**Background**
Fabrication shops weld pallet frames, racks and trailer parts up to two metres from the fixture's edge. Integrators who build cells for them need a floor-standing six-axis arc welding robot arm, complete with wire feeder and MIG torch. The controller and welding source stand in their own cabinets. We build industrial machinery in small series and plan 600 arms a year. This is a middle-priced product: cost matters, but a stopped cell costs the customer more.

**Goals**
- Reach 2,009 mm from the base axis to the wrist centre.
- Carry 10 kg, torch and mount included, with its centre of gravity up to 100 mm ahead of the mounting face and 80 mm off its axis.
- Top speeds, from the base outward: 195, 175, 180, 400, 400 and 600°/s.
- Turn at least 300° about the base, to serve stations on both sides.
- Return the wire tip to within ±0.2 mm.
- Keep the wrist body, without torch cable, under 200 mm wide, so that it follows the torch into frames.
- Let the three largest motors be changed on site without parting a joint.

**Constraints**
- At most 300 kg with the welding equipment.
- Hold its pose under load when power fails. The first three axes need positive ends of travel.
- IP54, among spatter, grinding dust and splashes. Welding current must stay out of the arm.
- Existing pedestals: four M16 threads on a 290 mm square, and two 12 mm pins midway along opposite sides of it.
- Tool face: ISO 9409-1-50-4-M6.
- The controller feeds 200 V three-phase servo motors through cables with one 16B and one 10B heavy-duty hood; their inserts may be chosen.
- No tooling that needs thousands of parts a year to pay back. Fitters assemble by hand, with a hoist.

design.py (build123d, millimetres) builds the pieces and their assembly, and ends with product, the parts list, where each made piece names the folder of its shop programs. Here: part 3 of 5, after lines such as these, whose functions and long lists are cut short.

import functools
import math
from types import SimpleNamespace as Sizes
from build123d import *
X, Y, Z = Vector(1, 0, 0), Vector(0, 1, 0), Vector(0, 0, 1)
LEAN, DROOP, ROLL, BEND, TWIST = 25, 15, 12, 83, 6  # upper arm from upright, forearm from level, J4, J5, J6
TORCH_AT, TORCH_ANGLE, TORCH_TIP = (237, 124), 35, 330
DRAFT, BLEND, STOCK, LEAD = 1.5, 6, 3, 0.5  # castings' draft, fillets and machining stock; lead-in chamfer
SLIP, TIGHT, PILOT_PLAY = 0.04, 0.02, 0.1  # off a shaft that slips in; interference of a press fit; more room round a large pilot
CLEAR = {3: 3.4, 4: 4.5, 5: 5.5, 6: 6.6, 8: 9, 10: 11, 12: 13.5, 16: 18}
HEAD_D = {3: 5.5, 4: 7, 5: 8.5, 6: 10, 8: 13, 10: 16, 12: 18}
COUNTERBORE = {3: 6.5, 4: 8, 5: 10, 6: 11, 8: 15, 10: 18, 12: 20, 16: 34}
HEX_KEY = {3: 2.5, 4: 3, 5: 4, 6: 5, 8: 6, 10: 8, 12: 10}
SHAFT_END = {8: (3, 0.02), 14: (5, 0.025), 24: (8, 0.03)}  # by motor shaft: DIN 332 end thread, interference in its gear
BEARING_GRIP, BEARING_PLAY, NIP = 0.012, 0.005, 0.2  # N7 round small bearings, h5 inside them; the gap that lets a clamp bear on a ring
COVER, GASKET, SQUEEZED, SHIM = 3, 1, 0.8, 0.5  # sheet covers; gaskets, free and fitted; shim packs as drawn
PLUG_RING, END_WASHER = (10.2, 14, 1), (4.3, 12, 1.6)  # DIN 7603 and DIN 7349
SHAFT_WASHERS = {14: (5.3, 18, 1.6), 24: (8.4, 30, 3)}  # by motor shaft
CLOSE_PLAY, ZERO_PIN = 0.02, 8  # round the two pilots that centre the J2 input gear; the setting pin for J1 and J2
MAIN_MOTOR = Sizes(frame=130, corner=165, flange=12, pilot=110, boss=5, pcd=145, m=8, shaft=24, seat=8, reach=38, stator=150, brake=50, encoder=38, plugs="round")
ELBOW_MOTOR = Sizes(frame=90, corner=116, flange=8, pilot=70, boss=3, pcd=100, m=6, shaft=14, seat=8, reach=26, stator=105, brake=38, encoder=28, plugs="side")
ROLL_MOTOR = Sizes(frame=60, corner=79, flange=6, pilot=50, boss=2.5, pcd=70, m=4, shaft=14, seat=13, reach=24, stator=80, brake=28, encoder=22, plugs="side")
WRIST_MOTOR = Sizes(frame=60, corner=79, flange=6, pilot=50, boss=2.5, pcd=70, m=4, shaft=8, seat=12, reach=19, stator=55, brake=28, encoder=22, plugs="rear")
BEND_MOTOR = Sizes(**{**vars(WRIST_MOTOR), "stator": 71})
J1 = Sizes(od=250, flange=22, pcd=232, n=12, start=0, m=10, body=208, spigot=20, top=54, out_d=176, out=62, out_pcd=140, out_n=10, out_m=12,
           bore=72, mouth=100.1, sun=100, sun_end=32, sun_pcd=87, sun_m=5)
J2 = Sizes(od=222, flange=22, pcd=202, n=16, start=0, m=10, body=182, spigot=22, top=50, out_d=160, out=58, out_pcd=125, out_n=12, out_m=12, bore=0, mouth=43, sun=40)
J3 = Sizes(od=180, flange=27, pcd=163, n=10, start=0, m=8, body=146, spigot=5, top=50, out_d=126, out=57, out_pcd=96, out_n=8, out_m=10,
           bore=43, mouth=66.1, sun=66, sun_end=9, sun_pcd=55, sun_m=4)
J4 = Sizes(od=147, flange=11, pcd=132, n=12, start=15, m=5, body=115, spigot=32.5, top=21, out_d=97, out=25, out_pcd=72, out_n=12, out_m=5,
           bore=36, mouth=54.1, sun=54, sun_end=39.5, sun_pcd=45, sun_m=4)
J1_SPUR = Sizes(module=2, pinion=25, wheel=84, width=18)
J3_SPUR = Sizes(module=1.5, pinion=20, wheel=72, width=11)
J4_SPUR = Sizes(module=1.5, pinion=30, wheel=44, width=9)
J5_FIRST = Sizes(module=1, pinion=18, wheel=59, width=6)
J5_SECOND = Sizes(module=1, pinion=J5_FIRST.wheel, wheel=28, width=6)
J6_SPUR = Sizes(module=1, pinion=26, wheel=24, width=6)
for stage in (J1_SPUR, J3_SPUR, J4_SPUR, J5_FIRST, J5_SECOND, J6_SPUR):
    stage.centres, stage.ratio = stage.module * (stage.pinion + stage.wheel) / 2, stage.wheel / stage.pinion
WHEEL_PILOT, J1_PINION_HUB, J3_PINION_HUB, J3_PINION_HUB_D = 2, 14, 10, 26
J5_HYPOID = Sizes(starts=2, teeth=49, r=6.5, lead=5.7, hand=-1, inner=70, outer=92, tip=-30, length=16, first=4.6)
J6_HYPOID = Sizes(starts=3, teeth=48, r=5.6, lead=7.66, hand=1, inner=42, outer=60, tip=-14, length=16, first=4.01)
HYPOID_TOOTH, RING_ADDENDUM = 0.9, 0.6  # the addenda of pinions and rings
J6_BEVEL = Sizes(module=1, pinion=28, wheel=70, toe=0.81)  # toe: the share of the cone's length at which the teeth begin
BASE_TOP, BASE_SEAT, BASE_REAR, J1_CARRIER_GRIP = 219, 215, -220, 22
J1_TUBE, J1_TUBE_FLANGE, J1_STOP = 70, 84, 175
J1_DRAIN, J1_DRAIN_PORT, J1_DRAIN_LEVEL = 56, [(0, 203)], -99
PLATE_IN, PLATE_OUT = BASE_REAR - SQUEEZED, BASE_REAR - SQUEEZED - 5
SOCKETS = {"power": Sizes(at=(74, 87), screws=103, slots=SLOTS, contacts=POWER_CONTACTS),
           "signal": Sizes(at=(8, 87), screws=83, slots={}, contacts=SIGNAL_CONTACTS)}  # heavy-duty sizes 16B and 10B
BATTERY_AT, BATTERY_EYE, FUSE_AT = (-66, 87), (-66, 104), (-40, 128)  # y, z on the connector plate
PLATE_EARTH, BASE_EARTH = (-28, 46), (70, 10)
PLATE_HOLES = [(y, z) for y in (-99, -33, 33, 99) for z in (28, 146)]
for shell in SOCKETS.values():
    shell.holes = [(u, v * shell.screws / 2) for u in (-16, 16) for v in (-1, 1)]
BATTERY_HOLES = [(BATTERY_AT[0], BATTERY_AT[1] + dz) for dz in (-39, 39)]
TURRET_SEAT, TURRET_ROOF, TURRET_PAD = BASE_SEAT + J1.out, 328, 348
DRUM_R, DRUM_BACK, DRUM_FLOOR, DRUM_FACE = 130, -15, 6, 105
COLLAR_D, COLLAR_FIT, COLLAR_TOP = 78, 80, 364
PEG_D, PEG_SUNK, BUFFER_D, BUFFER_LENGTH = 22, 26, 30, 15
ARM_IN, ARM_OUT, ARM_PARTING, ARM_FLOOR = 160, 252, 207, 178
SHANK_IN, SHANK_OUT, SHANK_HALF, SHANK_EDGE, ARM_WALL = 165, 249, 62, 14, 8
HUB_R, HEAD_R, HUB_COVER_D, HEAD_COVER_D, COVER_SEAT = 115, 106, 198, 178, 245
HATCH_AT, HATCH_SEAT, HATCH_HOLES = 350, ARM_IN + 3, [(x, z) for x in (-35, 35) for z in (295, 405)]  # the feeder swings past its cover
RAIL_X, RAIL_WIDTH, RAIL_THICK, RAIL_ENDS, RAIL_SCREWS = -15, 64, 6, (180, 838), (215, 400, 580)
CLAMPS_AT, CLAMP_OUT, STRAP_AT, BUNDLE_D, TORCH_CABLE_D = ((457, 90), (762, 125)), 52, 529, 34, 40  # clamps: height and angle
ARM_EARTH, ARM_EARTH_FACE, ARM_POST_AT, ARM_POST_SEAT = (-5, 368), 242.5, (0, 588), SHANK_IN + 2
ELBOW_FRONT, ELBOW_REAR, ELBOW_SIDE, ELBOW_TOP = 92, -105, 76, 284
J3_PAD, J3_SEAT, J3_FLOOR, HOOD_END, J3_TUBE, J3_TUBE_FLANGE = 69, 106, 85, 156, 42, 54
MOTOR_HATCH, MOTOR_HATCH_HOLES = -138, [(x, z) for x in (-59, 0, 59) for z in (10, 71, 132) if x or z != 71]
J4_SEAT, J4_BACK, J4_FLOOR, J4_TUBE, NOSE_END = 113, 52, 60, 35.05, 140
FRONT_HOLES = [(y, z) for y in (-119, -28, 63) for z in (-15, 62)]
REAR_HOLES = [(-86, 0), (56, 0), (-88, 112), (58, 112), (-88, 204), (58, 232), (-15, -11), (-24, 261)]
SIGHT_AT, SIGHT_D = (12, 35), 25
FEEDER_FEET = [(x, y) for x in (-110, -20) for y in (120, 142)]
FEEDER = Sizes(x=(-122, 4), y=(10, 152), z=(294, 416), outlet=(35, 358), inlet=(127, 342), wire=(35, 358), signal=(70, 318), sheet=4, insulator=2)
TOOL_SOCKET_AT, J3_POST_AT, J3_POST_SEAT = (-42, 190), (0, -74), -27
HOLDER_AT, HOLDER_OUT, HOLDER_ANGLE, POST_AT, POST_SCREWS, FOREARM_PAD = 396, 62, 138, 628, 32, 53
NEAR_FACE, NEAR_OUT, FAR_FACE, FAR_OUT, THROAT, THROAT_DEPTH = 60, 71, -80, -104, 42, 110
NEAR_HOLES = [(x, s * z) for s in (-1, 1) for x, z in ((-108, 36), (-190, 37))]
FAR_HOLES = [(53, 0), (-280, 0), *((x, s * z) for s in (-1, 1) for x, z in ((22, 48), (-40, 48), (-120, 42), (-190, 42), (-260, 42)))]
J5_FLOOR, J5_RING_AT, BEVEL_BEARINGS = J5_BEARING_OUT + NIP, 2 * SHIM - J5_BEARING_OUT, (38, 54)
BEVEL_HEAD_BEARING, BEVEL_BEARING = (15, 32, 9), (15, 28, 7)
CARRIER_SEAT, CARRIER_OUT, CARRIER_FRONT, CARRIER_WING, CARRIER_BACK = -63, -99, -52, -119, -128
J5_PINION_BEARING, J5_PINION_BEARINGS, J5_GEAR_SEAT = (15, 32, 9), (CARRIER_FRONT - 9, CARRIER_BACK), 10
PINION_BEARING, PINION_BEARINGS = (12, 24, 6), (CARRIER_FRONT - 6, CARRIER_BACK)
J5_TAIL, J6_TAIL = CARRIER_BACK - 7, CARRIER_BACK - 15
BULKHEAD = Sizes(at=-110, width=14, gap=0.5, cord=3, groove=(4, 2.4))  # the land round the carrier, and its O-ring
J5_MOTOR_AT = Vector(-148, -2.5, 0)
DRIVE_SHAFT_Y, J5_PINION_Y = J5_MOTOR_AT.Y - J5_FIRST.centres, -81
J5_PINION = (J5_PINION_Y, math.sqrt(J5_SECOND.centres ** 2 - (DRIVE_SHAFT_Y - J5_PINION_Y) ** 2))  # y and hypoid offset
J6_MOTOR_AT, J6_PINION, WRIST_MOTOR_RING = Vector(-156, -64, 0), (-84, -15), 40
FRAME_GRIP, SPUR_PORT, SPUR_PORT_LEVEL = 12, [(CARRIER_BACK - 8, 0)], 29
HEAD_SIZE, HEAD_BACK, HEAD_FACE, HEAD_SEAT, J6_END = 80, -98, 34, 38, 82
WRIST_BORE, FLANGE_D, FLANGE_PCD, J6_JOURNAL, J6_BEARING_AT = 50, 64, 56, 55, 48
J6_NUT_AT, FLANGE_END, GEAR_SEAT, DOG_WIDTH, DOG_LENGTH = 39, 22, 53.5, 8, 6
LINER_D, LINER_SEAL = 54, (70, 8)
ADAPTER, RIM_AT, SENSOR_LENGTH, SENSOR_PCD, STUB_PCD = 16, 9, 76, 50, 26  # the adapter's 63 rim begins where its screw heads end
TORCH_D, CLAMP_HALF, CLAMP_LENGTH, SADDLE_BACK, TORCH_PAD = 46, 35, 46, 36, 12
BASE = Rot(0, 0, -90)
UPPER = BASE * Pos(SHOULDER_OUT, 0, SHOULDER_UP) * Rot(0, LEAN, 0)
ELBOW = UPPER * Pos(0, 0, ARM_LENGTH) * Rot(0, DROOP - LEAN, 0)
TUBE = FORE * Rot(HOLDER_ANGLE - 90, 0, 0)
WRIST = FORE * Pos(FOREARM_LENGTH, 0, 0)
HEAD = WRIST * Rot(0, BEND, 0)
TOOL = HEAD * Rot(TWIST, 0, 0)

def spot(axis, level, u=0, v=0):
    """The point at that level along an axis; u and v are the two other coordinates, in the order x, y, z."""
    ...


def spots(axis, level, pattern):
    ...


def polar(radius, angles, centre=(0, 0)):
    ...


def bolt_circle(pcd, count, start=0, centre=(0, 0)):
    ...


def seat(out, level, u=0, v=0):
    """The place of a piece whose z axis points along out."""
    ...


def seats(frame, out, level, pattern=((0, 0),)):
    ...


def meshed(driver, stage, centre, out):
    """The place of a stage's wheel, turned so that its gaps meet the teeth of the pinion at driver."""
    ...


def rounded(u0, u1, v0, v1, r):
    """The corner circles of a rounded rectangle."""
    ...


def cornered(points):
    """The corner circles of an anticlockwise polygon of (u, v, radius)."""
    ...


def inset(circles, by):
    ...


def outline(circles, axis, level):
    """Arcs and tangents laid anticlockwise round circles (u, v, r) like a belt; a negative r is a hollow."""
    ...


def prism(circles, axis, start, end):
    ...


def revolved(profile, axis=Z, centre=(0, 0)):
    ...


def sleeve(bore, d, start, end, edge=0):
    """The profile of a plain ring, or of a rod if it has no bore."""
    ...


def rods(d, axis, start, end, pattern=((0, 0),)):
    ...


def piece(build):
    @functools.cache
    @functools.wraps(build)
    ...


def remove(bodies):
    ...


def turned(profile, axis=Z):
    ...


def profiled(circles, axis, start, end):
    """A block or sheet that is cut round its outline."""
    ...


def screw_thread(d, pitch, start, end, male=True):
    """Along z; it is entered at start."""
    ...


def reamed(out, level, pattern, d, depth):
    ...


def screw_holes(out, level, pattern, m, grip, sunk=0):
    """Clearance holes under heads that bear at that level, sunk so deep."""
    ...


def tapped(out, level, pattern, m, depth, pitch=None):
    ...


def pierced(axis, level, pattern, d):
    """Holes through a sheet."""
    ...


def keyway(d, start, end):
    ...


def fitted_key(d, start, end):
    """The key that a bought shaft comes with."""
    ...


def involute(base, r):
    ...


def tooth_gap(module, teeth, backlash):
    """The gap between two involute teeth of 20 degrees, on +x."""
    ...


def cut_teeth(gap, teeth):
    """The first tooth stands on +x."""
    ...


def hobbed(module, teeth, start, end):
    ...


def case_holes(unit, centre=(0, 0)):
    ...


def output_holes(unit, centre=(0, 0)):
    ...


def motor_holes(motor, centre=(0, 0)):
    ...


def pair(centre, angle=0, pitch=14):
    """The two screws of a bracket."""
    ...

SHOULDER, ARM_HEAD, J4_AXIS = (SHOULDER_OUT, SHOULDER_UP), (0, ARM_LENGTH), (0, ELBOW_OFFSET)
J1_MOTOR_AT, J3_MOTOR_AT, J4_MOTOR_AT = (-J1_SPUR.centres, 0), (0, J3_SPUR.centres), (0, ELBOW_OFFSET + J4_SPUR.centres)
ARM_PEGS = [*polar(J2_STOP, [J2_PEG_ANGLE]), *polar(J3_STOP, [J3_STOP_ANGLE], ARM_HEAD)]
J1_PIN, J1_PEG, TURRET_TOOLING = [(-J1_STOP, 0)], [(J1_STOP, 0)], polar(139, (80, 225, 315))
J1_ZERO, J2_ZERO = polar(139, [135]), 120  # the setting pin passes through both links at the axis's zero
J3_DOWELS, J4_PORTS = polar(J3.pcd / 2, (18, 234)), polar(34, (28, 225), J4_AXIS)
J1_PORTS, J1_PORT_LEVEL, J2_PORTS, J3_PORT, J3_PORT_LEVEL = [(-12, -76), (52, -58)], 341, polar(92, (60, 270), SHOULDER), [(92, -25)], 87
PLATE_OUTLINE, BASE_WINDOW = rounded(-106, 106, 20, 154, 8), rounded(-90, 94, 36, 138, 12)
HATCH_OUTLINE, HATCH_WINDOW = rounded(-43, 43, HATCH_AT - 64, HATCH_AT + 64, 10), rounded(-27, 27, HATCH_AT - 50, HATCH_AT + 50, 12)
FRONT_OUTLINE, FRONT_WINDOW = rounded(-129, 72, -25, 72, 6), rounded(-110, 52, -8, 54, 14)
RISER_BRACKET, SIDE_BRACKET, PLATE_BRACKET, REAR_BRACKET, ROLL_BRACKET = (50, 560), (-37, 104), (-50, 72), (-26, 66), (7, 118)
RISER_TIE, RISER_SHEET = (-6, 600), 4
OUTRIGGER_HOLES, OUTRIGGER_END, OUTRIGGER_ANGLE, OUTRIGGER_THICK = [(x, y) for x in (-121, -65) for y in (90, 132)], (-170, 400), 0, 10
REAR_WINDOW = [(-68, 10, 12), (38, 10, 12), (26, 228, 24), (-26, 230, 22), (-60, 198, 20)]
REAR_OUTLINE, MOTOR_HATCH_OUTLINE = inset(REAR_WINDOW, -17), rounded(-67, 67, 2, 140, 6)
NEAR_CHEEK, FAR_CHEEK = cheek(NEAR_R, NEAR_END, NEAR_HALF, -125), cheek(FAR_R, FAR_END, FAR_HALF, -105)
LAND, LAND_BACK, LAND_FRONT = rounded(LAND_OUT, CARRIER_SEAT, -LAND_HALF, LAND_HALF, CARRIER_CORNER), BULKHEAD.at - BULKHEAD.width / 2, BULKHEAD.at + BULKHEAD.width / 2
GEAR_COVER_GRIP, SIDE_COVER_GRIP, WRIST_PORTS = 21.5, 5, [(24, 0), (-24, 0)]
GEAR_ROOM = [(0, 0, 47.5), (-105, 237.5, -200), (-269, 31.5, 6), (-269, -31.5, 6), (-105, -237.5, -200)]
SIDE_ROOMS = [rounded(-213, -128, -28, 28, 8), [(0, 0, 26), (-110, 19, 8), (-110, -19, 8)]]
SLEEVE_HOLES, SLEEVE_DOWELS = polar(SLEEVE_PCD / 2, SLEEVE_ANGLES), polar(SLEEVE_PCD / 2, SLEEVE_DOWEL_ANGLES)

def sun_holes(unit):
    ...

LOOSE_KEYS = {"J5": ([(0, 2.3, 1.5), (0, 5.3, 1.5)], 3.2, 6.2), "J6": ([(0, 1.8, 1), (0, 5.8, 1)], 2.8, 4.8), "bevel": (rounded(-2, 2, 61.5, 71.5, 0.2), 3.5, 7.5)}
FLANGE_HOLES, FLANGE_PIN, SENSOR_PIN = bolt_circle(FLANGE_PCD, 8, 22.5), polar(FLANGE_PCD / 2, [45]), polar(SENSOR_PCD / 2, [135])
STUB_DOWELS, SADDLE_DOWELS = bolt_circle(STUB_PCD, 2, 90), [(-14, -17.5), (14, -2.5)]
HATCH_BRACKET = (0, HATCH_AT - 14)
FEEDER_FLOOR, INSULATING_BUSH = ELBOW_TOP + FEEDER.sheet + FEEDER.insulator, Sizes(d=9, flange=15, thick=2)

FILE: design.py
@piece
def make_riser_bracket():
    """Holds the harness over the middle of the J1 tube, so that it twists clear of the wall"""
    (x, z), (tie_x, tie_z) = RISER_BRACKET, RISER_TIE
    with BuildPart() as plate:
        profiled(cornered([(x - 12, z - 16, 5), (x + 10, z - 16, 5), (x + 10, tie_z + 14, 5), (tie_x - 22, tie_z + 14, 5), (tie_x - 22, tie_z - 14, 5), (tie_x + 22, tie_z - 14, 8)]),
                 Y, DRUM_BACK - RISER_SHEET, DRUM_BACK)
        pierced(Y, DRUM_BACK, pair(RISER_BRACKET, 90), CLEAR[5])
        remove([prism(rounded(u - 2.5, u + 2.5, v - 7, v + 7, 1.5), Y, DRUM_BACK - RISER_SHEET, DRUM_BACK) for u, v in pair(RISER_TIE, 0, 26)])
    return plate.part


@piece
def make_bundle_outrigger():
    """Carries the welding supply on the turret, outside the loop of the arm's harness. It bears 1.4 kN at the clamp, and J1's setting pin passes through it"""
    top = J1_PORT_LEVEL + OUTRIGGER_THICK
    with BuildPart() as plate:
        profiled([(-129, 83, 8), (-57, 83, 8), (-89, 160, 40), (*OUTRIGGER_END, 40), (-217, 150, -80)], Z, J1_PORT_LEVEL, top)
        pierced(Z, top, OUTRIGGER_HOLES, CLEAR[8])
        pierced(Z, top, J1_ZERO, ZERO_PIN + 3)
        tapped(Z, top, pair(OUTRIGGER_END, OUTRIGGER_ANGLE, 52), 6, OUTRIGGER_THICK + 2)
    return plate.part


BRACKET = Sizes(width=28, heel=8, leg=26, height=56, sheet=3, die=20, slots=(10, 24), slot=(14, 5))
LONG_BRACKET = Sizes(**{**vars(BRACKET), "height": 126, "sheet": 4, "die": 25})


@piece
def make_cable_bracket():
    return tie_angle(BRACKET)


@piece
def make_long_cable_bracket():
    return tie_angle(LONG_BRACKET)


def tie_angle(b):
    """An angle with two slots for cable ties."""
    with BuildPart() as bracket:
        with BuildSketch(Plane.YZ) as section:
            Polygon((-b.heel, 0), (b.leg, 0), (b.leg, b.height), (b.leg - b.sheet, b.height), (b.leg - b.sheet, b.sheet), (-b.heel, b.sheet), align=None)
            fillet(section.vertices().sort_by_distance((b.leg, 0))[0], 2 * b.sheet)
            fillet(section.vertices().sort_by_distance((b.leg - b.sheet, b.sheet))[0], b.sheet)
        extrude(amount=b.width / 2, both=True)
        pierced(Z, 0, pair((0, 0)), CLEAR[5])
        remove([prism(rounded(-b.slot[0] / 2, b.slot[0] / 2, z - b.slot[1] / 2, z + b.slot[1] / 2, 1.5), Y, b.leg - b.sheet - 1, b.leg + 1)
                for z in (b.height - drop for drop in b.slots)])
    return bracket.part


# ======== Gaskets, drawn at their free thickness
def gasket(outer, windows, holes, m, out, face):
    axis, middle = out * sum(out), face + sum(out) * SQUEEZED / 2
    with BuildPart() as sheet:
        profiled(outer, axis, middle - GASKET / 2, middle + GASKET / 2)
        remove([prism(window, axis, middle - GASKET, middle + GASKET) for window in windows])
        pierced(axis, middle, holes, CLEAR[m])
    return sheet.part


def round_gasket(d):
    return gasket([(0, 0, d / 2)], [[(0, 0, d / 2 - 13)]], bolt_circle(d - 13, 6), 5, -Z, 0)


@piece
def make_connector_plate_gasket():
    return gasket(PLATE_OUTLINE, [BASE_WINDOW], PLATE_HOLES, 5, -X, BASE_REAR)


@piece
def make_hatch_cover_gasket():
    return gasket(HATCH_OUTLINE, [HATCH_WINDOW], HATCH_HOLES, 5, -Y, HATCH_SEAT)


@piece
def make_shoulder_cover_gasket():
    return round_gasket(HUB_COVER_D)


@piece
def make_arm_head_cover_gasket():
    return round_gasket(HEAD_COVER_D)


@piece
def make_elbow_front_cover_gasket():
    return gasket(FRONT_OUTLINE, [FRONT_WINDOW], FRONT_HOLES, 5, X, ELBOW_FRONT)


@piece
def make_elbow_rear_cover_gasket():
    return gasket(REAR_OUTLINE, [REAR_WINDOW], REAR_HOLES, 5, -X, ELBOW_REAR)


@piece
def make_elbow_side_cover_gasket():
    return gasket(MOTOR_HATCH_OUTLINE, [rounded(-51, 51, 19, 123, 5)], MOTOR_HATCH_HOLES, 5, -Y, MOTOR_HATCH)


@piece
def make_gear_cover_gasket():
    return gasket(FAR_CHEEK, [inset(GEAR_ROOM, 1)], FAR_HOLES, 4, -Y, FAR_FACE)


@piece
def make_side_cover_gasket():
    return gasket(NEAR_CHEEK, SIDE_ROOMS, NEAR_HOLES, 4, Y, NEAR_FACE)

# ======== Bought: standard parts
def hexagon_socket(key, top, depth):
    remove(Solid.extrude(Face(Wire.make_polygon(spots(Z, top, bolt_circle(key / math.cos(math.pi / 6), 6)))), -Z * depth))


@piece
def make_cap_screw(m, length):
    with BuildPart() as screw:
        turned([(0, -length), (m, -length, 0.4), (m, 0), (HEAD_D[m], 0), (HEAD_D[m], m, m / 10), (0, m)])
        hexagon_socket(HEX_KEY[m], m, 0.55 * m)
    return screw.part

@piece
def make_button_screw(m, length):
    d = 1.9 * m if m < 6 else 1.75 * m
    with BuildPart() as screw:
        turned([(0, -length), (m, -length, 0.4), (m, 0), (d, 0), (d, 0.08 * m), (0.9 * d, 0.22 * m), (0.4 * d, 0.55 * m), (0, 0.55 * m)])
        hexagon_socket({3: 2, 4: 2.5, 5: 3, 6: 4, 8: 5}[m], 0.55 * m, 0.35 * m)
    return screw.part


@piece
def make_lock_nut():
    with BuildPart() as nut:
        add(Solid.extrude(Face(Wire.make_polygon(spots(Z, 0, bolt_circle(8 / math.cos(math.pi / 6), 6)))), Z * 4.7))
        turned([(0, 4.7), (7.5, 4.7), (6.4, 6.2), (0, 6.2)])
        remove(rods(5, Z, 0, 6.2))
    return nut.part


@piece
def make_thin_nut(m, flats, height):
    with BuildPart() as nut:
        add(Solid.extrude(Face(Wire.make_polygon(spots(Z, 0, bolt_circle(flats / math.cos(math.pi / 6), 6)))), Z * height))
        remove(rods(m, Z, 0, height))
        screw_thread(m, 1 if m < 12 else 1.5, 0, height, male=False)
    return nut.part


@piece
def make_insulating_bush():
    size, end = INSULATING_BUSH, 0.4 - FEEDER.sheet
    with BuildPart() as bush:
        turned([(6.4, end), (size.d, end, 0.3), (size.d, 0), (size.flange, 0), (size.flange, size.thick), (6.4, size.thick)])
    return bush.part


@piece
def make_flat_ring(bore, d, thickness):
    """A washer, shim or sealing ring."""
    with BuildPart() as ring:
        turned(sleeve(bore, d, 0, thickness))
    return ring.part


@piece
def make_dowel(d, length):
    with BuildPart() as pin:
        turned(sleeve(0, d, 0, length, d / 10))
    return pin.part


@piece
def make_diamond_pin(d, length):
    """Its lower half is relieved to two lands on x, so that it locates across the line to its round mate only."""
    with BuildPart() as pin:
        turned(sleeve(0, d, 0, length, d / 10))
        with BuildSketch():
            Circle(d)
            Polygon((0.8 * d, 0), (0, 0.4 * d), (-0.8 * d, 0), (0, -0.4 * d), align=None, mode=Mode.SUBTRACT)
        extrude(amount=length / 2, mode=Mode.SUBTRACT)
        with BuildSketch():
            Circle(d)
            Circle((d - SLIP) / 2, mode=Mode.SUBTRACT)
        extrude(amount=length / 2, mode=Mode.SUBTRACT)
    return pin.part


@piece
def make_key(name):
    circles, floor, top = LOOSE_KEYS[name]
    with BuildPart() as key:
        add(prism(circles, X, floor, top))
    return key.part


@piece
def make_inner_ring(bore, d, width):
    with BuildPart() as ring:
        race = bore + 0.32 * (d - bore)
        turned([(bore, 0, 0.3), (race, 0), (race, width), (bore, width, 0.3)])
    return ring.part


@piece
def make_outer_ring(bore, d, width):
    with BuildPart() as ring:
        race = bore + 0.32 * (d - bore) + 0.6
        relief = min(1.2, width / 6)
        turned([(race, 0, relief), (d, 0, 0.3), (d, width, 0.3), (race, width, relief)])
    return ring.part


@piece
def make_lip_seal(shaft, d, width):
    """Air side on z = 0."""
    wall = (d - shaft) / 4
    with BuildPart() as seal:
        turned([(shaft + 1, 0), (d, 0), (d, width, 0.3), (d - wall, width), (d - wall, 1.5), (shaft + 1 + wall, 1.5), (shaft + wall, width - 1),
                (shaft, width - 1), (shaft, width - 2)])
    return seal.part


@piece
def make_sealing_cap(d, width):
    """Open side on z = 0."""
    with BuildPart() as cap:
        turned([(0, width - 1.2), (d - 4, width - 1.2), (d - 4, 0), (d, 0, LEAD), (d, width, 0.3), (0, width)])
    return cap.part


@piece
def make_o_ring(bore):
    with BuildPart() as ring:
        Torus(bore / 2 + 1, 1)
    return ring.part


O_GROOVE = 1.6


def o_ring_groove(bore, way, face=0, depth=O_GROOVE):
    remove(revolved(sleeve(bore - 0.6, bore + 4.8, face, face + way * depth)))


@piece
def make_grease_plug():
    with BuildPart() as plug:
        turned([(0, -8), (10, -8, LEAD), (10, 0), (14, 0), (14, 3, 0.3), (0, 3)])
        hexagon_socket(5, 3, 5)
    return plug.part


@piece
def make_stop_buffer():
    with BuildPart() as buffer:
        turned(sleeve(PEG_D, BUFFER_D, 0, BUFFER_LENGTH, 0.3))
    return buffer.part


@piece
def make_grommet():
    """It is opened at its slit and laid round the harness once the plugs have passed. It grips and seals; the loop outside takes the turning."""
    with BuildPart() as grommet:
        turned([(22, -3, -3), (68, -3, 1), (68, 0), (60, 0), (60, COVER), (68, COVER), (68, COVER + 3, 1), (22, COVER + 3, -3)])
        remove(Solid.make_box(40, 0.4, 40, Plane((0, -0.2, -20))))
    return grommet.part


@piece
def make_j1_grommet():
    """A smooth, rounded mouth on the tube; the harness fills a third of it."""
    with BuildPart() as grommet:
        turned([(56, -12, -1.5), (J1_TUBE - 7.92, -12, LEAD), (J1_TUBE - 7.92, 0), (J1_TUBE, 0), (J1_TUBE, 6, 1), (56, 6, -5)])
    return grommet.part


BOOT_WALL, BAND_WIDTH, BOOT_NECK_D = 2, 7, 31
BOOT_CUFF, BOOT_NECK = Vector(0, 0, COLLAR_TOP - 11), Vector(RISER_TIE[0], 2, RISER_TIE[1] - 32)  # where its two clamps stand


@piece
def make_j1_boot():
    """Closes the J1 tube. Both ends turn with the turret, so that nothing slides; the harness twists freely inside"""
    # Its neck holds a split sealing insert with a hole for each cable, drawn as one bore
    cuff = COLLAR_D - 4 * TIGHT
    rings = [(BOOT_CUFF - Z * 3, cuff), (Z * COLLAR_TOP, cuff), (Vector(-8, 1, 392), 46), (Vector(-8, 1, 545), 46),
             (BOOT_NECK - Z * 4, BOOT_NECK_D), (BOOT_NECK + Z * 11, BOOT_NECK_D)]
    with BuildPart() as boot:
        for wall, mode in ((BOOT_WALL, Mode.ADD), (0, Mode.SUBTRACT)):
            add(Solid.make_loft([outline([(at.X, at.Y, d / 2 + wall)], Z, at.Z) for at, d in rings], ruled=True), mode=mode)
    return boot.part


@piece
def make_boot_clamp(seat_d):
    """A stepless band with its ear on x, closed on the boot"""
    bore = seat_d + 2 * BOOT_WALL - 0.4
    with BuildPart() as clamp:
        turned(sleeve(bore, bore + 1.2, 0, BAND_WIDTH))
        add(prism(rounded(bore / 2, bore / 2 + 4, -4, 4, 1.5), Z, 0, BAND_WIDTH))
        remove(prism(rounded(bore / 2 + 0.6, bore / 2 + 3.4, -3.4, 3.4, 0.9), Z, 0, BAND_WIDTH))
    return clamp.part


@piece
def make_carrier_o_ring():
    """An endless ring, as it lies in the carrier's groove."""
    path = outline(inset(LAND, BULKHEAD.groove[1] / 2), X, BULKHEAD.at)
    with BuildPart() as ring:
        with BuildSketch(Plane(path @ 0, z_dir=path % 0)):
            Circle(BULKHEAD.cord / 2)
        sweep(path=path)
    return ring.part


@piece
def make_sight_plug():
    with BuildPart() as plug:
        turned([(0, 1.5), (22, 1.5), (22, -6), (24, -6), (SIGHT_D + 0.8, -COVER), (SIGHT_D, -COVER), (SIGHT_D, 0), (31, 0), (31, 4, -2.5), (0, 4)])
    return plug.part


# ======== Bought: servo motors, flange face on z = 0
def octagon(flats, diagonal, r=2):
    half, short = flats / 2, diagonal / math.sqrt(2) - flats / 2
    return cornered([(u, v, r) for u, v in ((half, -short), (half, short), (short, half), (-short, half), (-half, short), (-half, -short), (-short, -half), (short, -half))])


def motor_section(motor):
    return octagon(motor.frame, motor.pcd - HEAD_D[motor.m] - 2)


def motor_sockets(motor):
    """Mouth and way out of the power socket and of the encoder socket."""
    side, end = motor.frame / 2, motor.stator + motor.brake + motor.encoder
    if motor.plugs == "rear":
        return [(Vector(x, 12, -end - 4), -Z) for x in (-10, 10)]
    proud, ahead = (18, 22) if motor.plugs == "round" else (5, 8)
    return [(Vector(0, side + proud, ahead - motor.stator), Y), (Vector(0, 0.85 * side + proud, motor.encoder / 2 + 1 - end), Y)]


def socket(motor, which):
    mouth, out = motor_sockets(motor)[which]
    d = (24, 14)[which] if motor.plugs == "round" else 13
    add(Solid.make_cylinder(d / 2, 19 if motor.plugs == "round" else 6, Plane(mouth, z_dir=-out)))


@piece
def make_motor_stator(size):
    motor = MOTORS[size]
    with BuildPart() as stator:
        add(prism(octagon(motor.frame, motor.corner), Z, -motor.flange, 0))
        add(prism(motor_section(motor), Z, -motor.stator, -motor.flange))
        turned([(0, 0), (motor.pilot - TIGHT, 0), (motor.pilot - TIGHT, motor.boss, LEAD), (0, motor.boss)])
        if motor.plugs != "rear":
            socket(motor, 0)
            o_ring_groove(motor.pilot + 2, -1)
        remove(rods(0.6 * motor.frame + 1, Z, 5 - motor.stator, -7) + rods(motor.shaft + 3.4, Z, -motor.stator, motor.boss))
        remove(rods(CLEAR[motor.m], Z, -motor.flange, 0, motor_holes(motor)))
    return stator.part


@piece
def make_motor_rotor(size):
    motor = MOTORS[size]
    thread, tight = SHAFT_END[motor.shaft]
    journal, drum, disc = motor.shaft + 3, 0.6 * motor.frame, -motor.stator - motor.brake - 4
    with BuildPart() as rotor:
        turned([(0, disc - 1.5), (0.7 * drum, disc - 1.5), (0.7 * drum, disc), (journal, disc), (journal, 6 - motor.stator), (drum, 6 - motor.stator), (drum, -8),
                (journal, -8), (journal, motor.seat), (motor.shaft + tight, motor.seat), (motor.shaft + tight, motor.reach, LEAD), (0, motor.reach)])
        fitted_key(motor.shaft, motor.seat + 1, motor.reach - 1)
        tapped(Z, motor.reach, [(0, 0)], thread, 2 * thread + 1)
    return rotor.part


@piece
def make_motor_brake(size):
    motor = MOTORS[size]
    with BuildPart() as brake:
        add(prism(inset(motor_section(motor), 0.5), Z, -motor.stator - motor.brake, -motor.stator))
        remove(rods(motor.shaft + 3.4, Z, -motor.stator - motor.brake, -motor.stator))
    return brake.part


@piece
def make_encoder_cap(size):
    motor = MOTORS[size]
    front, d = -motor.stator - motor.brake, 0.85 * motor.frame
    with BuildPart() as cap:
        add(prism(octagon(d, d, 5), Z, front - motor.encoder, front))
        chamfer(cap.edges().group_by(Axis.Z)[0], 3)
        remove(rods(0.7 * motor.frame, Z, front - motor.encoder + 4, front))
        for which in (0, 1) if motor.plugs == "rear" else (1,):
            socket(motor, which)
    return cap.part


@piece
def make_encoder_board(size):
    motor = MOTORS[size]
    with BuildPart() as board:
        with Locations((0, 0, -motor.stator - motor.brake - 10)):
            Cylinder(0.35 * motor.frame, 1.6)
            with PolarLocations(0.17 * motor.frame, 3):
                Box(7, 7, 5)
    return board.part


MOTORS = {"main": MAIN_MOTOR, "elbow": ELBOW_MOTOR, "roll": ROLL_MOTOR, "bend": BEND_MOTOR, "wrist": WRIST_MOTOR}
REDUCERS = {"J1": J1, "J2": J2, "J3": J3, "J4": J4}
J2_DRAW_BOLT_AT, J5_RING_GRIP, J6_RING_GRIP, J6_RING_AT = 60, 3.3, 14, BEVEL_BEARINGS[1] + BEVEL_BEARING[2] + SHIM


# ======== Bought: reducers and gear sets
@piece
def make_reducer_case(axis):
    unit = REDUCERS[axis]
    with BuildPart() as case:
        turned([(unit.out_d + 0.6, 3 - unit.spigot), (unit.mouth, 3 - unit.spigot), (unit.mouth, -unit.spigot),
                (unit.body - SLIP, -unit.spigot, 1), (unit.body - SLIP, 0), (unit.od, 0, LEAD), (unit.od, unit.flange, 1),
                (unit.body, unit.flange), (unit.body, unit.top, 1), (unit.out_d + 0.6, unit.top)])
        o_ring_groove(unit.body + 2, 1)
        remove(rods(CLEAR[unit.m], Z, 0, unit.flange, case_holes(unit)))
        remove(rods(12, Z, -unit.spigot, 3 - unit.spigot, bolt_circle(unit.mouth + 16, 3, 90)))  # grease ways
    return case.part


@piece
def make_reducer_output(axis):
    unit = REDUCERS[axis]
    with BuildPart() as carrier:
        turned([(unit.sun + 0.6, 3.3 - unit.spigot), (unit.out_d - SLIP, 3.3 - unit.spigot), (unit.out_d - SLIP, unit.out, LEAD), (unit.bore, unit.out, LEAD * bool(unit.bore)),
                (unit.bore, 12.3), (unit.sun + 0.6, 12.3)])
        if unit.bore:
            o_ring_groove(unit.bore + 3, -1, unit.out, 1.5)
        tapped(Z, unit.out, output_holes(unit), unit.out_m, 2 * unit.out_m)
        if unit is J1:  # spent grease leaves through the carrier
            remove(rods(6, Z, -unit.spigot, unit.out, [(0, J1_DRAIN)]) + rods(12, Z, unit.out - O_GROOVE, unit.out, [(0, J1_DRAIN)]))
    return carrier.part


@piece
def make_reducer_input(axis):
    unit = REDUCERS[axis]
    with BuildPart() as sun:
        turned(sleeve(unit.bore, unit.sun - TIGHT, -unit.sun_end, 12, LEAD))
        tapped(-Z, -unit.sun_end, sun_holes(unit), unit.sun_m, 2.4 * unit.sun_m)
    return sun.part


@piece
def make_j2_input_gear():
    """Keyed on the motor's shaft and held by a draw bolt; it reaches across the drum into the reducer."""
    motor, end = MAIN_MOTOR, DRUM_FACE - DRUM_BACK + 12
    with BuildPart() as gear:
        turned([(motor.shaft, motor.seat, LEAD), (J2.sun, motor.seat, LEAD), (J2.sun, end, 1), (COUNTERBORE[8], end), (COUNTERBORE[8], J2_DRAW_BOLT_AT),
                (CLEAR[8], J2_DRAW_BOLT_AT), (CLEAR[8], motor.reach + 2), (motor.shaft, motor.reach + 2)])
        keyway(motor.shaft, motor.seat, motor.reach + 1)
        hobbed(J2.sun / 20, 18, end - 24, end)
    return gear.part


def ring_top(hypoid, pinion, ring_at):
    return -pinion[0] - hypoid.r + RING_ADDENDUM - ring_at


def face_teeth(hypoid, top):
    """The teeth of a ring gear run along involutes, one pitch of the pinion's thread apart; their flanks are drawn straight"""
    pitch = hypoid.lead / hypoid.starts * math.cos(math.atan(hypoid.lead / math.tau / hypoid.r))
    base = pitch * hypoid.teeth / math.tau
    radii = [(hypoid.inner - 1 + (hypoid.outer - hypoid.inner + 2) * k / 6) / 2 for k in range(7)]

    def rim(height):
        half = pitch / 4 + 0.15 + height * math.tan(math.radians(25))
        left, right = ([spot(Z, top - RING_ADDENDUM + height, *polar(r, [hypoid.first + math.degrees(side * half / base + hypoid.hand * involute(base, r))])[0]) for r in radii]
                       for side in (-1, 1))
        return Wire([Edge.make_spline(left), Edge.make_line(left[-1], right[-1]), Edge.make_spline(right[::-1]), Edge.make_line(right[0], left[0])])

    cut_teeth(Solid.make_loft([rim(-HYPOID_TOOTH - 0.2), rim(RING_ADDENDUM + 0.1)], ruled=True), hypoid.teeth)


@piece
def make_j5_ring_gear():
    size, top = J5_HYPOID, ring_top(J5_HYPOID, J5_PINION, J5_RING_AT)
    with BuildPart() as gear:
        turned([(24, -1.5), (34, -1.5), (34, -3.5), (50 - TIGHT, -3.5, LEAD), (50 - TIGHT, 0), (60, 0), (60, 4), (size.outer, 4), (size.outer, top), (size.inner, top),
                (size.inner, 7.5), (48, 7.5), (48, J5_RING_GRIP), (24, J5_RING_GRIP)])
        screw_holes(Z, J5_RING_GRIP, SLEEVE_HOLES, 4, J5_RING_GRIP + 3.5)
        pierced(Z, 0, SLEEVE_DOWELS, 5)
        face_teeth(size, top)
    return gear.part


@piece
def make_j6_ring_gear():
    size, top = J6_HYPOID, ring_top(J6_HYPOID, J6_PINION, J6_RING_AT)
    with BuildPart() as gear:
        turned([(12, 0, 0.3), (19, 0), (19, 10), (size.outer, 10), (size.outer, top), (size.inner, top), (size.inner, J6_RING_GRIP), (CLEAR[5], J6_RING_GRIP),
                (CLEAR[5], 10.5), (12, 10.5)])
        keyway(12, 0, 10)
        face_teeth(size, top)
    return gear.part


def hypoid_head(hypoid, tail, key):
    """The pinion's threads, and the keyseat of its spur gear; z is measured from the J5 axis."""
    start, (circles, floor, top) = hypoid.tip - hypoid.length, LOOSE_KEYS[key]
    section = [polar(hypoid.r + HYPOID_TOOTH * math.cos(math.radians(hypoid.starts * a)), [a])[0] for a in range(0, 360, 15)]
    face = Face(Wire([Edge.make_spline(spots(Z, start, section), periodic=True)]))
    add(Solid.extrude_linear_with_rotation(face, (0, 0, start), Z * hypoid.length, hypoid.hand * 360 * hypoid.length / hypoid.lead))
    remove(prism([(0, tail + v, r) for _, v, r in circles], X, floor, top))


@piece
def make_j5_hypoid_pinion():
    """Its journal ends in a DIN 509 E relief, where the peak torque bends it with 175 MPa."""
    d, journal, end = J5_GEAR_SEAT - BEARING_PLAY, J5_PINION_BEARING[0] - BEARING_PLAY, J5_TAIL - 6.5
    collar, head, relief = CARRIER_FRONT + SHIM, J5_HYPOID.tip - J5_HYPOID.length, J5_PINION_BEARING[0] - 0.4
    with BuildPart() as pinion:
        turned([(0, end), (d, end, LEAD), (d, CARRIER_BACK + 1, -0.6), (journal, CARRIER_BACK + 1, 0.3), (journal, collar - 2), (relief, collar - 1.2),
                (relief, collar, -0.6), (19, collar), (19, head, LEAD), (0, head)])
        screw_thread(J5_GEAR_SEAT, 1, end, J5_TAIL + 1.5)
        hypoid_head(J5_HYPOID, J5_TAIL, "J5")
    return pinion.part


@piece
def make_j6_hypoid_pinion():
    """Its journal ends in a DIN 509 E relief; its neck reaches over the J5 ring gear."""
    d, journal, end = WRIST_MOTOR.shaft - BEARING_PLAY, PINION_BEARING[0] - BEARING_PLAY, J6_TAIL + 2 * NIP
    collar, head, relief = CARRIER_FRONT + SHIM, J6_HYPOID.tip - J6_HYPOID.length, PINION_BEARING[0] - 0.4
    with BuildPart() as pinion:
        turned([(0, end), (d, end, 0.3), (d, CARRIER_BACK + 1, -0.6), (journal, CARRIER_BACK + 1, 0.3), (journal, collar - 2), (relief, collar - 1.2),
                (relief, collar, -0.6), (16, collar), (16, collar + 3), (13.5, collar + 3, -1), (13.5, head), (0, head)])
        tapped(-Z, end, [(0, 0)], 4, 8)
        hypoid_head(J6_HYPOID, J6_TAIL, "J6")
    return pinion.part


def bevel_tips(teeth, mate):
    """Toe and heel of a bevel gear's tip cone as (d, z), from the apex."""
    cone, module = math.atan2(teeth, mate), J6_BEVEL.module
    d, z = module * (teeth + 2 * math.cos(cone)), module * (mate / 2 - math.sin(cone))
    return (J6_BEVEL.toe * d, J6_BEVEL.toe * z), (d, z)


def bevel_teeth(teeth, mate):
    """Straight teeth: the involute of the back cone, tapering to the apex."""
    cone, module = math.atan2(teeth, mate), J6_BEVEL.module
    rims = [tooth_gap(share * module, teeth / math.cos(cone), 0.1).moved(Pos(0, 0, share * module * mate / 2 / math.cos(cone) ** 2) * Rot(0, math.degrees(cone), 0))
            for share in (J6_BEVEL.toe - 0.05, 1.05)]
    cut_teeth(Solid.make_loft(rims, ruled=True), teeth)


@piece
def make_bevel_pinion():
    """Cut on its shaft, measured from the wrist's centre."""
    toe, heel = bevel_tips(J6_BEVEL.pinion, J6_BEVEL.wheel)
    with BuildPart() as pinion:
        turned([(0, toe[1]), toe, heel, (19, HEAD_SEAT - 1), (19, HEAD_SEAT - SHIM), (15 - BEARING_PLAY, HEAD_SEAT - SHIM),
                (15 - BEARING_PLAY, 60.5), (12 - TIGHT, 60.5), (12 - TIGHT, 71.5, LEAD), (0, 71.5)])
        bevel_teeth(J6_BEVEL.pinion, J6_BEVEL.wheel)
        remove(prism(rounded(-2, 2, J6_RING_AT, 73, 0.2), X, 3.5, 7))
        tapped(Z, 71.5, [(0, 0)], 5, 10)
    return pinion.part


@piece
def make_bevel_gear():
    """Pressed on the tool flange; its thrust goes through a shim to the bearing nut."""
    (toe, heel), end = bevel_tips(J6_BEVEL.wheel, J6_BEVEL.pinion), J6_NUT_AT - SHIM
    with BuildPart() as gear:
        turned([toe, heel, (heel[0], 20), (64, 22), (64, end, LEAD), (GEAR_SEAT, end, LEAD), (GEAR_SEAT, FLANGE_END), (LINER_D, FLANGE_END), (LINER_D, toe[1] + 2.5)])
        bevel_teeth(J6_BEVEL.wheel, J6_BEVEL.pinion)
        dog = revolved(sleeve(WRIST_BORE, 56, FLANGE_END, FLANGE_END + DOG_LENGTH)) & Solid.make_box(DOG_WIDTH - TIGHT, 40, 40, Plane(((TIGHT - DOG_WIDTH) / 2, 0, 0)))
        add([dog.moved(Rot(0, 0, angle)) for angle in range(0, 360, 90)])
    return gear.part


# ======== Bought: base electrics
SOCKET_HEIGHT, FUSE_DEPTH, CELLS = 28, 26, [(u, v) for u in (-13.8, 13.8) for v in (-13.8, 13.8)]


@piece
def make_base_socket(name):
    shell = SOCKETS[name]
    half = shell.screws / 2
    with BuildPart() as housing:
        add(prism(rounded(-21.5, 21.5, -half - 5, half + 5, 5), Z, 0, 4))
        add(prism(rounded(-20, 20, 5.5 - half, half - 5.5, 5), Z, 4, SOCKET_HEIGHT))
        add(prism(rounded(-17, 17, 9.5 - half, half - 9.5, 3), Z, -10, 0))
        add(rods(6, X, -23, 23, [(19.5 - half, 16), (half - 19.5, 16)]))
        remove(prism(rounded(-17, 17, 8.5 - half, half - 8.5, 3), Z, 16, SOCKET_HEIGHT))
        for z in shell.slots.values():
            add(prism(rounded(-16, 16, -z - 7, 7 - z, 1), Z, 16, 17))
        add([prism([(y, -z, pin.d / 2)], Z, 16, pin.tip) for y, z, pin in shell.contacts.values()])
        pierced(Z, 0, shell.holes, CLEAR[4])
    return housing.part


TOOL_SOCKET_ENDS = (-12, 14)


@piece
def make_tool_socket():
    back, mouth = TOOL_SOCKET_ENDS
    with BuildPart() as shell:
        turned([(0, back), (16, back, LEAD), (16, 0), (20, 0), (20, 4, LEAD), (12, 4), (12, mouth, LEAD), (0, mouth)])
        screw_thread(16, 1.5, back, 0)
    return shell.part


@piece
def make_battery_box():
    with BuildPart() as box:
        add(prism(rounded(-14, 14, -45, 45, 6), Z, 0, 4))
        add(prism(rounded(-30, 30, -30, 30, 8), Z, 0, 54))
        remove(rods(26.6, Z, 4, 54, CELLS) + [prism(rounded(-20, 20, -27, 27, 4), Z, 0, 2)])
        add(rods(11.5, Z, -8, 2, [(0, BATTERY_AT[1] - BATTERY_EYE[1])]))  # carries the two lugs through the plate
        pierced(Z, 0, [(0, z - BATTERY_AT[1]) for _, z in BATTERY_HOLES], CLEAR[4])
        tapped(Z, 54, [(0, 0)], 4, 10)
    return box.part


@piece
def make_fuse_holder():
    with BuildPart() as holder:
        turned([(0, -FUSE_DEPTH), (10.5, -FUSE_DEPTH, LEAD), (10.5, -8), (12, -8, LEAD), (12, 0), (15, 0), (15, 3), (13, 3), (13, 11, 1), (0, 11)])
    return holder.part


@piece
def make_battery_lid():
    with BuildPart() as lid:
        add(prism(rounded(-30, 30, -30, 30, 8), Z, 54, 58))
        pierced(Z, 54, [(0, 0)], CLEAR[4])
    return lid.part


@piece
def make_cell():
    with BuildPart() as cell:
        turned([(0, 0), (26, 0, LEAD), (26, 48.5, LEAD), (7, 48.5), (7, 50), (0, 50)])
    return cell.part


# ======== Bought: welding package
PANEL_Y, PORT_MOUTH, OUTLET_END = 80, 18, 104
PANEL_PORTS = {"gas": (92, 388), "control": (112, 312), "air": (90, 305), "valve": (132, 312)}


@piece
def make_feeder_case():
    (back, front), (right, left), (low, high) = FEEDER.x, FEEDER.y, FEEDER.z
    with BuildPart() as case:
        add(prism(rounded(right, left, low, high, 4), X, back, front))
        add(prism(rounded(-4, PANEL_Y - 6, low, high - 26, 6), X, -60, 38))
        remove(prism(rounded(right + 3, left - 3, low + 8, high - 3, 2), X, back + 3, front - 3))
        add(rods(16, Z, FEEDER_FLOOR, low, FEEDER_FEET + [(-110, 24), (24, 10), (24, 60)]))
        add(revolved([(0, 38), (58, 38), (58, 74, 4), (0, 74)], X, FEEDER.outlet))
        add(rods(44, X, back - 14, back, [FEEDER.inlet]) + rods(18, X, back - 16, back, [FEEDER.wire]) + rods(12, X, back - 10, back, [FEEDER.signal]))
        add([prism(rounded(x - 12, x + 12, right + 8, right + 26, 3), Z, high, high + 6) for x in (-30, -90)])  # door latches
        add([prism(rounded(back - 4, back + 6, left - 7, left - 0.5, 2), Z, z, z + 18) for z in (low + 12, high - 30)])  # hinges
        remove(rods(6, X, back - 16, back + 3, [FEEDER.wire]) + rods(6, X, front - 3, 74, [FEEDER.outlet]))
        tapped(-Z, FEEDER_FLOOR, FEEDER_FEET, 6, 9.5)
    return case.part


@piece
def make_feeder_panel():
    front = FEEDER.x[1]
    with BuildPart() as panel:
        add(prism(rounded(PANEL_Y, FEEDER.y[1] - 2, FEEDER.z[0] + 1, FEEDER.z[1] - 2, 3), X, front, front + 3))
        add(rods(15, X, front, front + 9, [(140, 388)]) + rods(8, X, front, front + 7, [(120, 401), (120, 386), (140, 405)]))  # inch and purge buttons, lamps
        add(rods(14, X, front, PORT_MOUTH, PANEL_PORTS.values()))
        add(prism(rounded(122, 146, 326, 372, 6), X, front, front + 20))
    return panel.part


@piece
def make_feeder_drive():
    """Gear motor with encoder, four rolls and gas valve"""
    y, z = FEEDER.outlet
    with BuildPart() as drive:
        add(prism(rounded(-112, -6, FEEDER.z[0] + 8, 400, 3), Y, y + 8, y + 22))
        add(rods(30, Y, y - 6, y + 8, [(x, z + s * 15.6) for x in (-84, -36) for s in (-1, 1)]))
        add(revolved([(0, y + 22), (62, y + 22), (62, 130, 3), (36, 130), (36, 146, 2), (0, 146)], Y, (-66, 346)))
        add(rods(24, Y, y + 22, y + 62, [(-22, 386)]))
    return drive.part


@piece
def make_feeder_outlet():
    with BuildPart() as outlet:
        add(revolved([(6, 74), (46, 74), (46, 92, 2), (40, 92), (40, OUTLET_END), (6, OUTLET_END)], X, FEEDER.outlet))
    return outlet.part


@piece
def make_hose_holder(bore, d, length, height, pitch):
    """A two-part ring along x on a foot with two screws."""
    with BuildPart() as holder:
        add(prism(rounded(-pitch / 2 - 10, pitch / 2 + 10, -14, 14, 6), Z, 0, 8))
        add(prism(rounded(-length / 2 + 2, length / 2 - 2, -0.3 * d, 0.3 * d, 3), Z, 4, height))
        add(revolved(sleeve(0, d, -length / 2, length / 2, 4), X, (0, height)))
        add(prism(rounded(-9, 9, -d / 2 - 6, d / 2 + 6, 3), Z, height - 9, height + 9))
        remove(revolved([(0, -length), (bore + 30, -length), (bore, 8 - length / 2), (bore, length / 2 - 8), (bore + 30, length), (0, length)], X, (0, height)))
        pierced(Z, 0, pair((0, 0), 0, pitch), CLEAR[6])
    return holder.part


@piece
def make_rail_strap():
    """A band clamp round arm and rail."""
    x = SHANK_HALF - SHANK_EDGE - 0.7
    low, high, rail = SHANK_IN + SHANK_EDGE, SHANK_OUT - SHANK_EDGE, ARM_OUT + RAIL_THICK - 1
    path = [(-x, low, SHANK_EDGE), (x, low, SHANK_EDGE), (SHANK_HALF - 20, ARM_PARTING, 20), (x, high, SHANK_EDGE), (RAIL_X + RAIL_WIDTH / 2 - 1, rail, 1.42),
            (RAIL_X - RAIL_WIDTH / 2 + 1, rail, 1.42), (-x, high, SHANK_EDGE), (20 - SHANK_HALF, ARM_PARTING, 20)]
    with BuildPart() as strap:
        add(prism(inset(path, -0.8), Z, STRAP_AT - 9, STRAP_AT + 9))
        add([prism(rounded(SHANK_HALF - 1, SHANK_HALF + 14, y - 5, y + 5, 3), Z, STRAP_AT - 8, STRAP_AT + 8) for y in (ARM_PARTING - 12, ARM_PARTING + 12)])
        add(rods(6, Y, ARM_PARTING - 24, ARM_PARTING + 24, [(SHANK_HALF + 8, STRAP_AT)]))
        remove(prism(path, Z, STRAP_AT - 10, STRAP_AT + 10))
    return strap.part


SENSOR_PLUG = (68, -9, 14)


@piece
def make_collision_sensor():
    with BuildPart() as sensor:
        turned([(0, -3), (31.5 - SLIP, -3, LEAD), (31.5 - SLIP, 0), (76, 0, 2), (76, 40), (72, 40), (72, 43), (76, 43), (76, 58, 3), (37, 58), (37, SENSOR_LENGTH, 1),
                (0, SENSOR_LENGTH)])
        screw_holes(Z, 10, bolt_circle(SENSOR_PCD, 4), 6, 10, sunk=48)
        remove(rods(6.1, Z, 0, 8.2, SENSOR_PIN))
        reamed(Z, SENSOR_LENGTH, STUB_DOWELS, 4, 7)
        tapped(Z, SENSOR_LENGTH, bolt_circle(STUB_PCD, 4, 45), 5, 10)
    return sensor.part


@piece
def make_sensor_box():
    """The sensor's black terminal box, with its lid and cable outlet."""
    with BuildPart() as box:
        parts = [prism(rounded(-28, 28, 2, 56, 5), X, 24, 55), prism(rounded(-27, 27, 3, 55, 4), X, 55, 58), *rods(7, X, 58, 60, [(u, v) for u in (-21, 21) for v in (9, 49)])]
        add(parts + rods(11, X, 58, SENSOR_PLUG[0], [SENSOR_PLUG[1:]]))
        remove(rods(76, Z, 0, 58))
    return box.part


TORCH_BACK, TORCH_NOSE, TIP_SEAT, TORCH_PLUG = -110, 92, TORCH_TIP - 30, (-34, 0, -85)


@piece
def make_torch_body():
    with BuildPart() as body:
        turned([(8, TORCH_BACK), (48, TORCH_BACK), (55, TORCH_BACK + 3), (55, -CLAMP_LENGTH / 2, 2), (TORCH_D, -CLAMP_LENGTH / 2), (TORCH_D, CLAMP_LENGTH / 2 + 1),
                (51, CLAMP_LENGTH / 2 + 1), (50, 70), (56, 70), (56, 75, 1), (32, 75), (32, TORCH_NOSE), (8, TORCH_NOSE)])
        add(prism(rounded(-9, 9, TORCH_PLUG[2] - 13, TORCH_PLUG[2] + 13, 3), X, TORCH_PLUG[0], -20))
    return body.part


@piece
def make_torch_nut():
    with BuildPart() as nut:
        turned([(18, TORCH_NOSE), (30, TORCH_NOSE, 1), (30, 114, 1), (23, 116), (23, 125), (26, 125), (26, 132, 1), (18, 132)])
    return nut.part


@piece
def make_torch_neck():
    with BuildPart() as neck:
        turned([(8, TORCH_NOSE), (18, TORCH_NOSE), (18, TIP_SEAT - 18), (11, TIP_SEAT - 16), (11, TIP_SEAT), (6, TIP_SEAT), (6, TIP_SEAT - 20), (8, TIP_SEAT - 22)])
        remove(rods(2.5, X, -8, 8, [(0, TIP_SEAT - 12)]))  # gas ports
    return neck.part


@piece
def make_contact_tip():
    with BuildPart() as tip:
        turned([(1.3, TIP_SEAT - 7), (6, TIP_SEAT - 7), (6, TIP_SEAT), (8, TIP_SEAT), (8, TORCH_TIP - 10), (5, TORCH_TIP - 2), (1.3, TORCH_TIP - 2)])
    return tip.part


@piece
def make_gas_nozzle():
    with BuildPart() as nozzle:
        turned([(18, TORCH_TIP - 68), (21.5, TORCH_TIP - 68, LEAD), (21.5, TORCH_TIP - 16), (18, TORCH_TIP), (15, TORCH_TIP), (18, TORCH_TIP - 18)])
    return nozzle.part


# ======== Where the drives sit
J1_AT = BASE * seat(-Z, TURRET_SEAT)
J2_AT = BASE * seat(Y, DRUM_FACE, *SHOULDER)
J3_AT = ELBOW * seat(Y, J3_SEAT)
J4_AT = ELBOW * seat(X, J4_SEAT, *J4_AXIS)
M1 = BASE * seat(-Z, TURRET_PAD, *J1_MOTOR_AT)
M2 = BASE * seat(Y, DRUM_BACK, *SHOULDER) * Rot(0, 0, 90)
M3 = ELBOW * seat(Y, J3_PAD, *J3_MOTOR_AT) * Rot(0, 0, 180)
M4 = ELBOW * seat(X, J4_BACK, *J4_MOTOR_AT) * Rot(0, 0, 90)
M5 = WRIST * seat(X, *J5_MOTOR_AT) * Rot(0, 0, -90)
M6 = WRIST * seat(X, *J6_MOTOR_AT) * Rot(0, 0, -90)
J1_SUN, J3_SUN, J4_SUN = (meshed(motor, stage, at.position, Plane(at).z_dir) for motor, stage, at in ((M1, J1_SPUR, J1_AT), (M3, J3_SPUR, J3_AT), (M4, J4_SPUR, J4_AT)))
FORWARD = Plane(WRIST).x_dir
DRIVE_SHAFT = meshed(M5, J5_FIRST, (WRIST * Pos(J5_MOTOR_AT.X + BEND_MOTOR.seat, DRIVE_SHAFT_Y, 0)).position, FORWARD)

J5_SHAFT = meshed(DRIVE_SHAFT, J5_SECOND, (WRIST * Pos(0, *J5_PINION)).position, FORWARD)
J6_SHAFT = meshed(M6, J6_SPUR, (WRIST * Pos(0, *J6_PINION)).position, FORWARD)
GEAR_SIDE, STEADY_SIDE, J6_AT, FLANGE = HEAD * seat(-Y, 0), HEAD * seat(Y, 0), HEAD * seat(X, 0), TOOL * seat(X, 0)
BEVEL_SHAFT = GEAR_SIDE * Rot(0, 0, 45 - TWIST * J6_BEVEL.wheel / J6_BEVEL.pinion)  # both of its gears stand tooth in gap
BATTERY, FUSE = BASE * seat(-X, PLATE_OUT, *BATTERY_AT), BASE * seat(-X, PLATE_OUT, *FUSE_AT)
SHOULDER_COVER, HEAD_COVER = seats(UPPER, Y, COVER_SEAT + SQUEEZED, [(0, 0), ARM_HEAD])
HATCH, FRONT_COVER, REAR_COVER, MOTOR_COVER, GEAR_COVER, SIDE_COVER = (
    frame * Pos(out * SQUEEZED) for frame, out in ((UPPER, -Y), (ELBOW, X), (ELBOW, -X), (ELBOW, -Y), (WRIST, -Y), (WRIST, Y)))
PORTS = {"J1": seats(BASE, Z, J1_PORT_LEVEL, J1_PORTS), "J2": seats(BASE, -Y, DRUM_BACK, J2_PORTS), "wrist": seats(GEAR_COVER, -Y, FAR_OUT + 1.5, WRIST_PORTS),
         "J3": [ELBOW * seat(out, J3_PORT_LEVEL * out.X, *J3_PORT[0]) for out in (X, -X)], "J4": seats(ELBOW, -X, J4_BACK, J4_PORTS),
         "J1 drain": seats(BASE, -Y, J1_DRAIN_LEVEL, J1_DRAIN_PORT), "spur": seats(WRIST, Y, SPUR_PORT_LEVEL, SPUR_PORT)}
EARTHS = {"base": BASE * seat(-X, BASE_REAR, *BASE_EARTH), "plate": BASE * seat(X, PLATE_IN, *PLATE_EARTH), "arm": UPPER * seat(-Y, ARM_EARTH_FACE, *ARM_EARTH)}
POST, HOLDER = TUBE * seat(-Z, -FOREARM_PAD, POST_AT), TUBE * seat(Z, FOREARM_PAD, HOLDER_AT)
J3_POST, ARM_POST = ELBOW * seat(-Z, J3_POST_SEAT, *J3_POST_AT) * Rot(0, 0, 90), UPPER * seat(-Y, ARM_POST_SEAT, *ARM_POST_AT) * Rot(0, 0, 90)
CLAMPS = [UPPER * seat(Y, ARM_OUT + RAIL_THICK, RAIL_X, z) * Rot(0, 0, -angle) for z, angle in CLAMPS_AT]
CLAMPS.append(BASE * seat(Z, J1_PORT_LEVEL + OUTRIGGER_THICK, *OUTRIGGER_END) * Rot(0, 0, OUTRIGGER_ANGLE))
PEGS = seats(BASE, -Z, TURRET_SEAT, J1_PEG) + seats(UPPER, -Y, ARM_IN, ARM_PEGS)
TOOL_SOCKET = REAR_COVER * seat(-X, ELBOW_REAR - COVER, *TOOL_SOCKET_AT)
OVER = Rot(180, 0, 0)


def up(place, *heights):
    return [place * Pos(0, 0, z) for z in heights]


def bracket_place(frame, out, level, centre, toward):
    """A cable bracket's foot on a face, its leg on the side named by toward."""
    return frame * Plane(spot(out, level, *centre), toward.cross(out), out).location


BRACKETS = {"base": bracket_place(BASE, X, PLATE_IN, PLATE_BRACKET, Y),
            "side": bracket_place(BASE, Z, J1_PORT_LEVEL, SIDE_BRACKET, X),
            "arm": bracket_place(HATCH, Y, HATCH_SEAT, HATCH_BRACKET, X),
            "elbow": bracket_place(REAR_COVER, X, ELBOW_REAR, REAR_BRACKET, -Y),
            "roll": bracket_place(ELBOW, -X, J4_BACK, ROLL_BRACKET, Z)}


def bracket_holes(name, out=Z, level=BRACKET.sheet):
    return seats(BRACKETS[name], out, level, pair((0, 0)))


def plug_places(name):
    return [place * Pos(0, 0, PLUG_RING[2]) for place in PORTS[name]]


def shaft_end(place, motor, over=0):
    """The place of the washer that holds a pinion on its motor, or of the screw over it."""
    return up(place, motor.reach + 2 * NIP + over * SHAFT_WASHERS[motor.shaft][2])


def clamp_holes(clamps):
    return [place for at in clamps for place in seats(at, Z, 8, pair((0, 0), 0, 52))]


def wheel_place(sun, stage, unit):
    return up(sun, WHEEL_PILOT - unit.sun_end - stage.width)


BODIES, COPIES, COUNTS = {"base": []}, {}, {}


def fit(body, name, shape, places, role=None):
    """Copies of a piece on a body. Joins and the order of assembly call them by their role, or else by the piece's name."""
    names = [f"{name}-{COUNTS.get(name, 0) + k + 1}" for k in range(len(places))]
    COUNTS[name] = COUNTS.get(name, 0) + len(places)
    BODIES.setdefault(body, []).extend(names)
    COPIES.setdefault(role or name, []).extend(names)
    SHAPES[name] = shape
    return [place * shape for place in places]


def screws(body, role, m, length, places, locked=False):
    return fit(body, f"Screw{' with thread lock' * locked} M{m}x{length}", make_cap_screw(m, length), places, role + " screws")
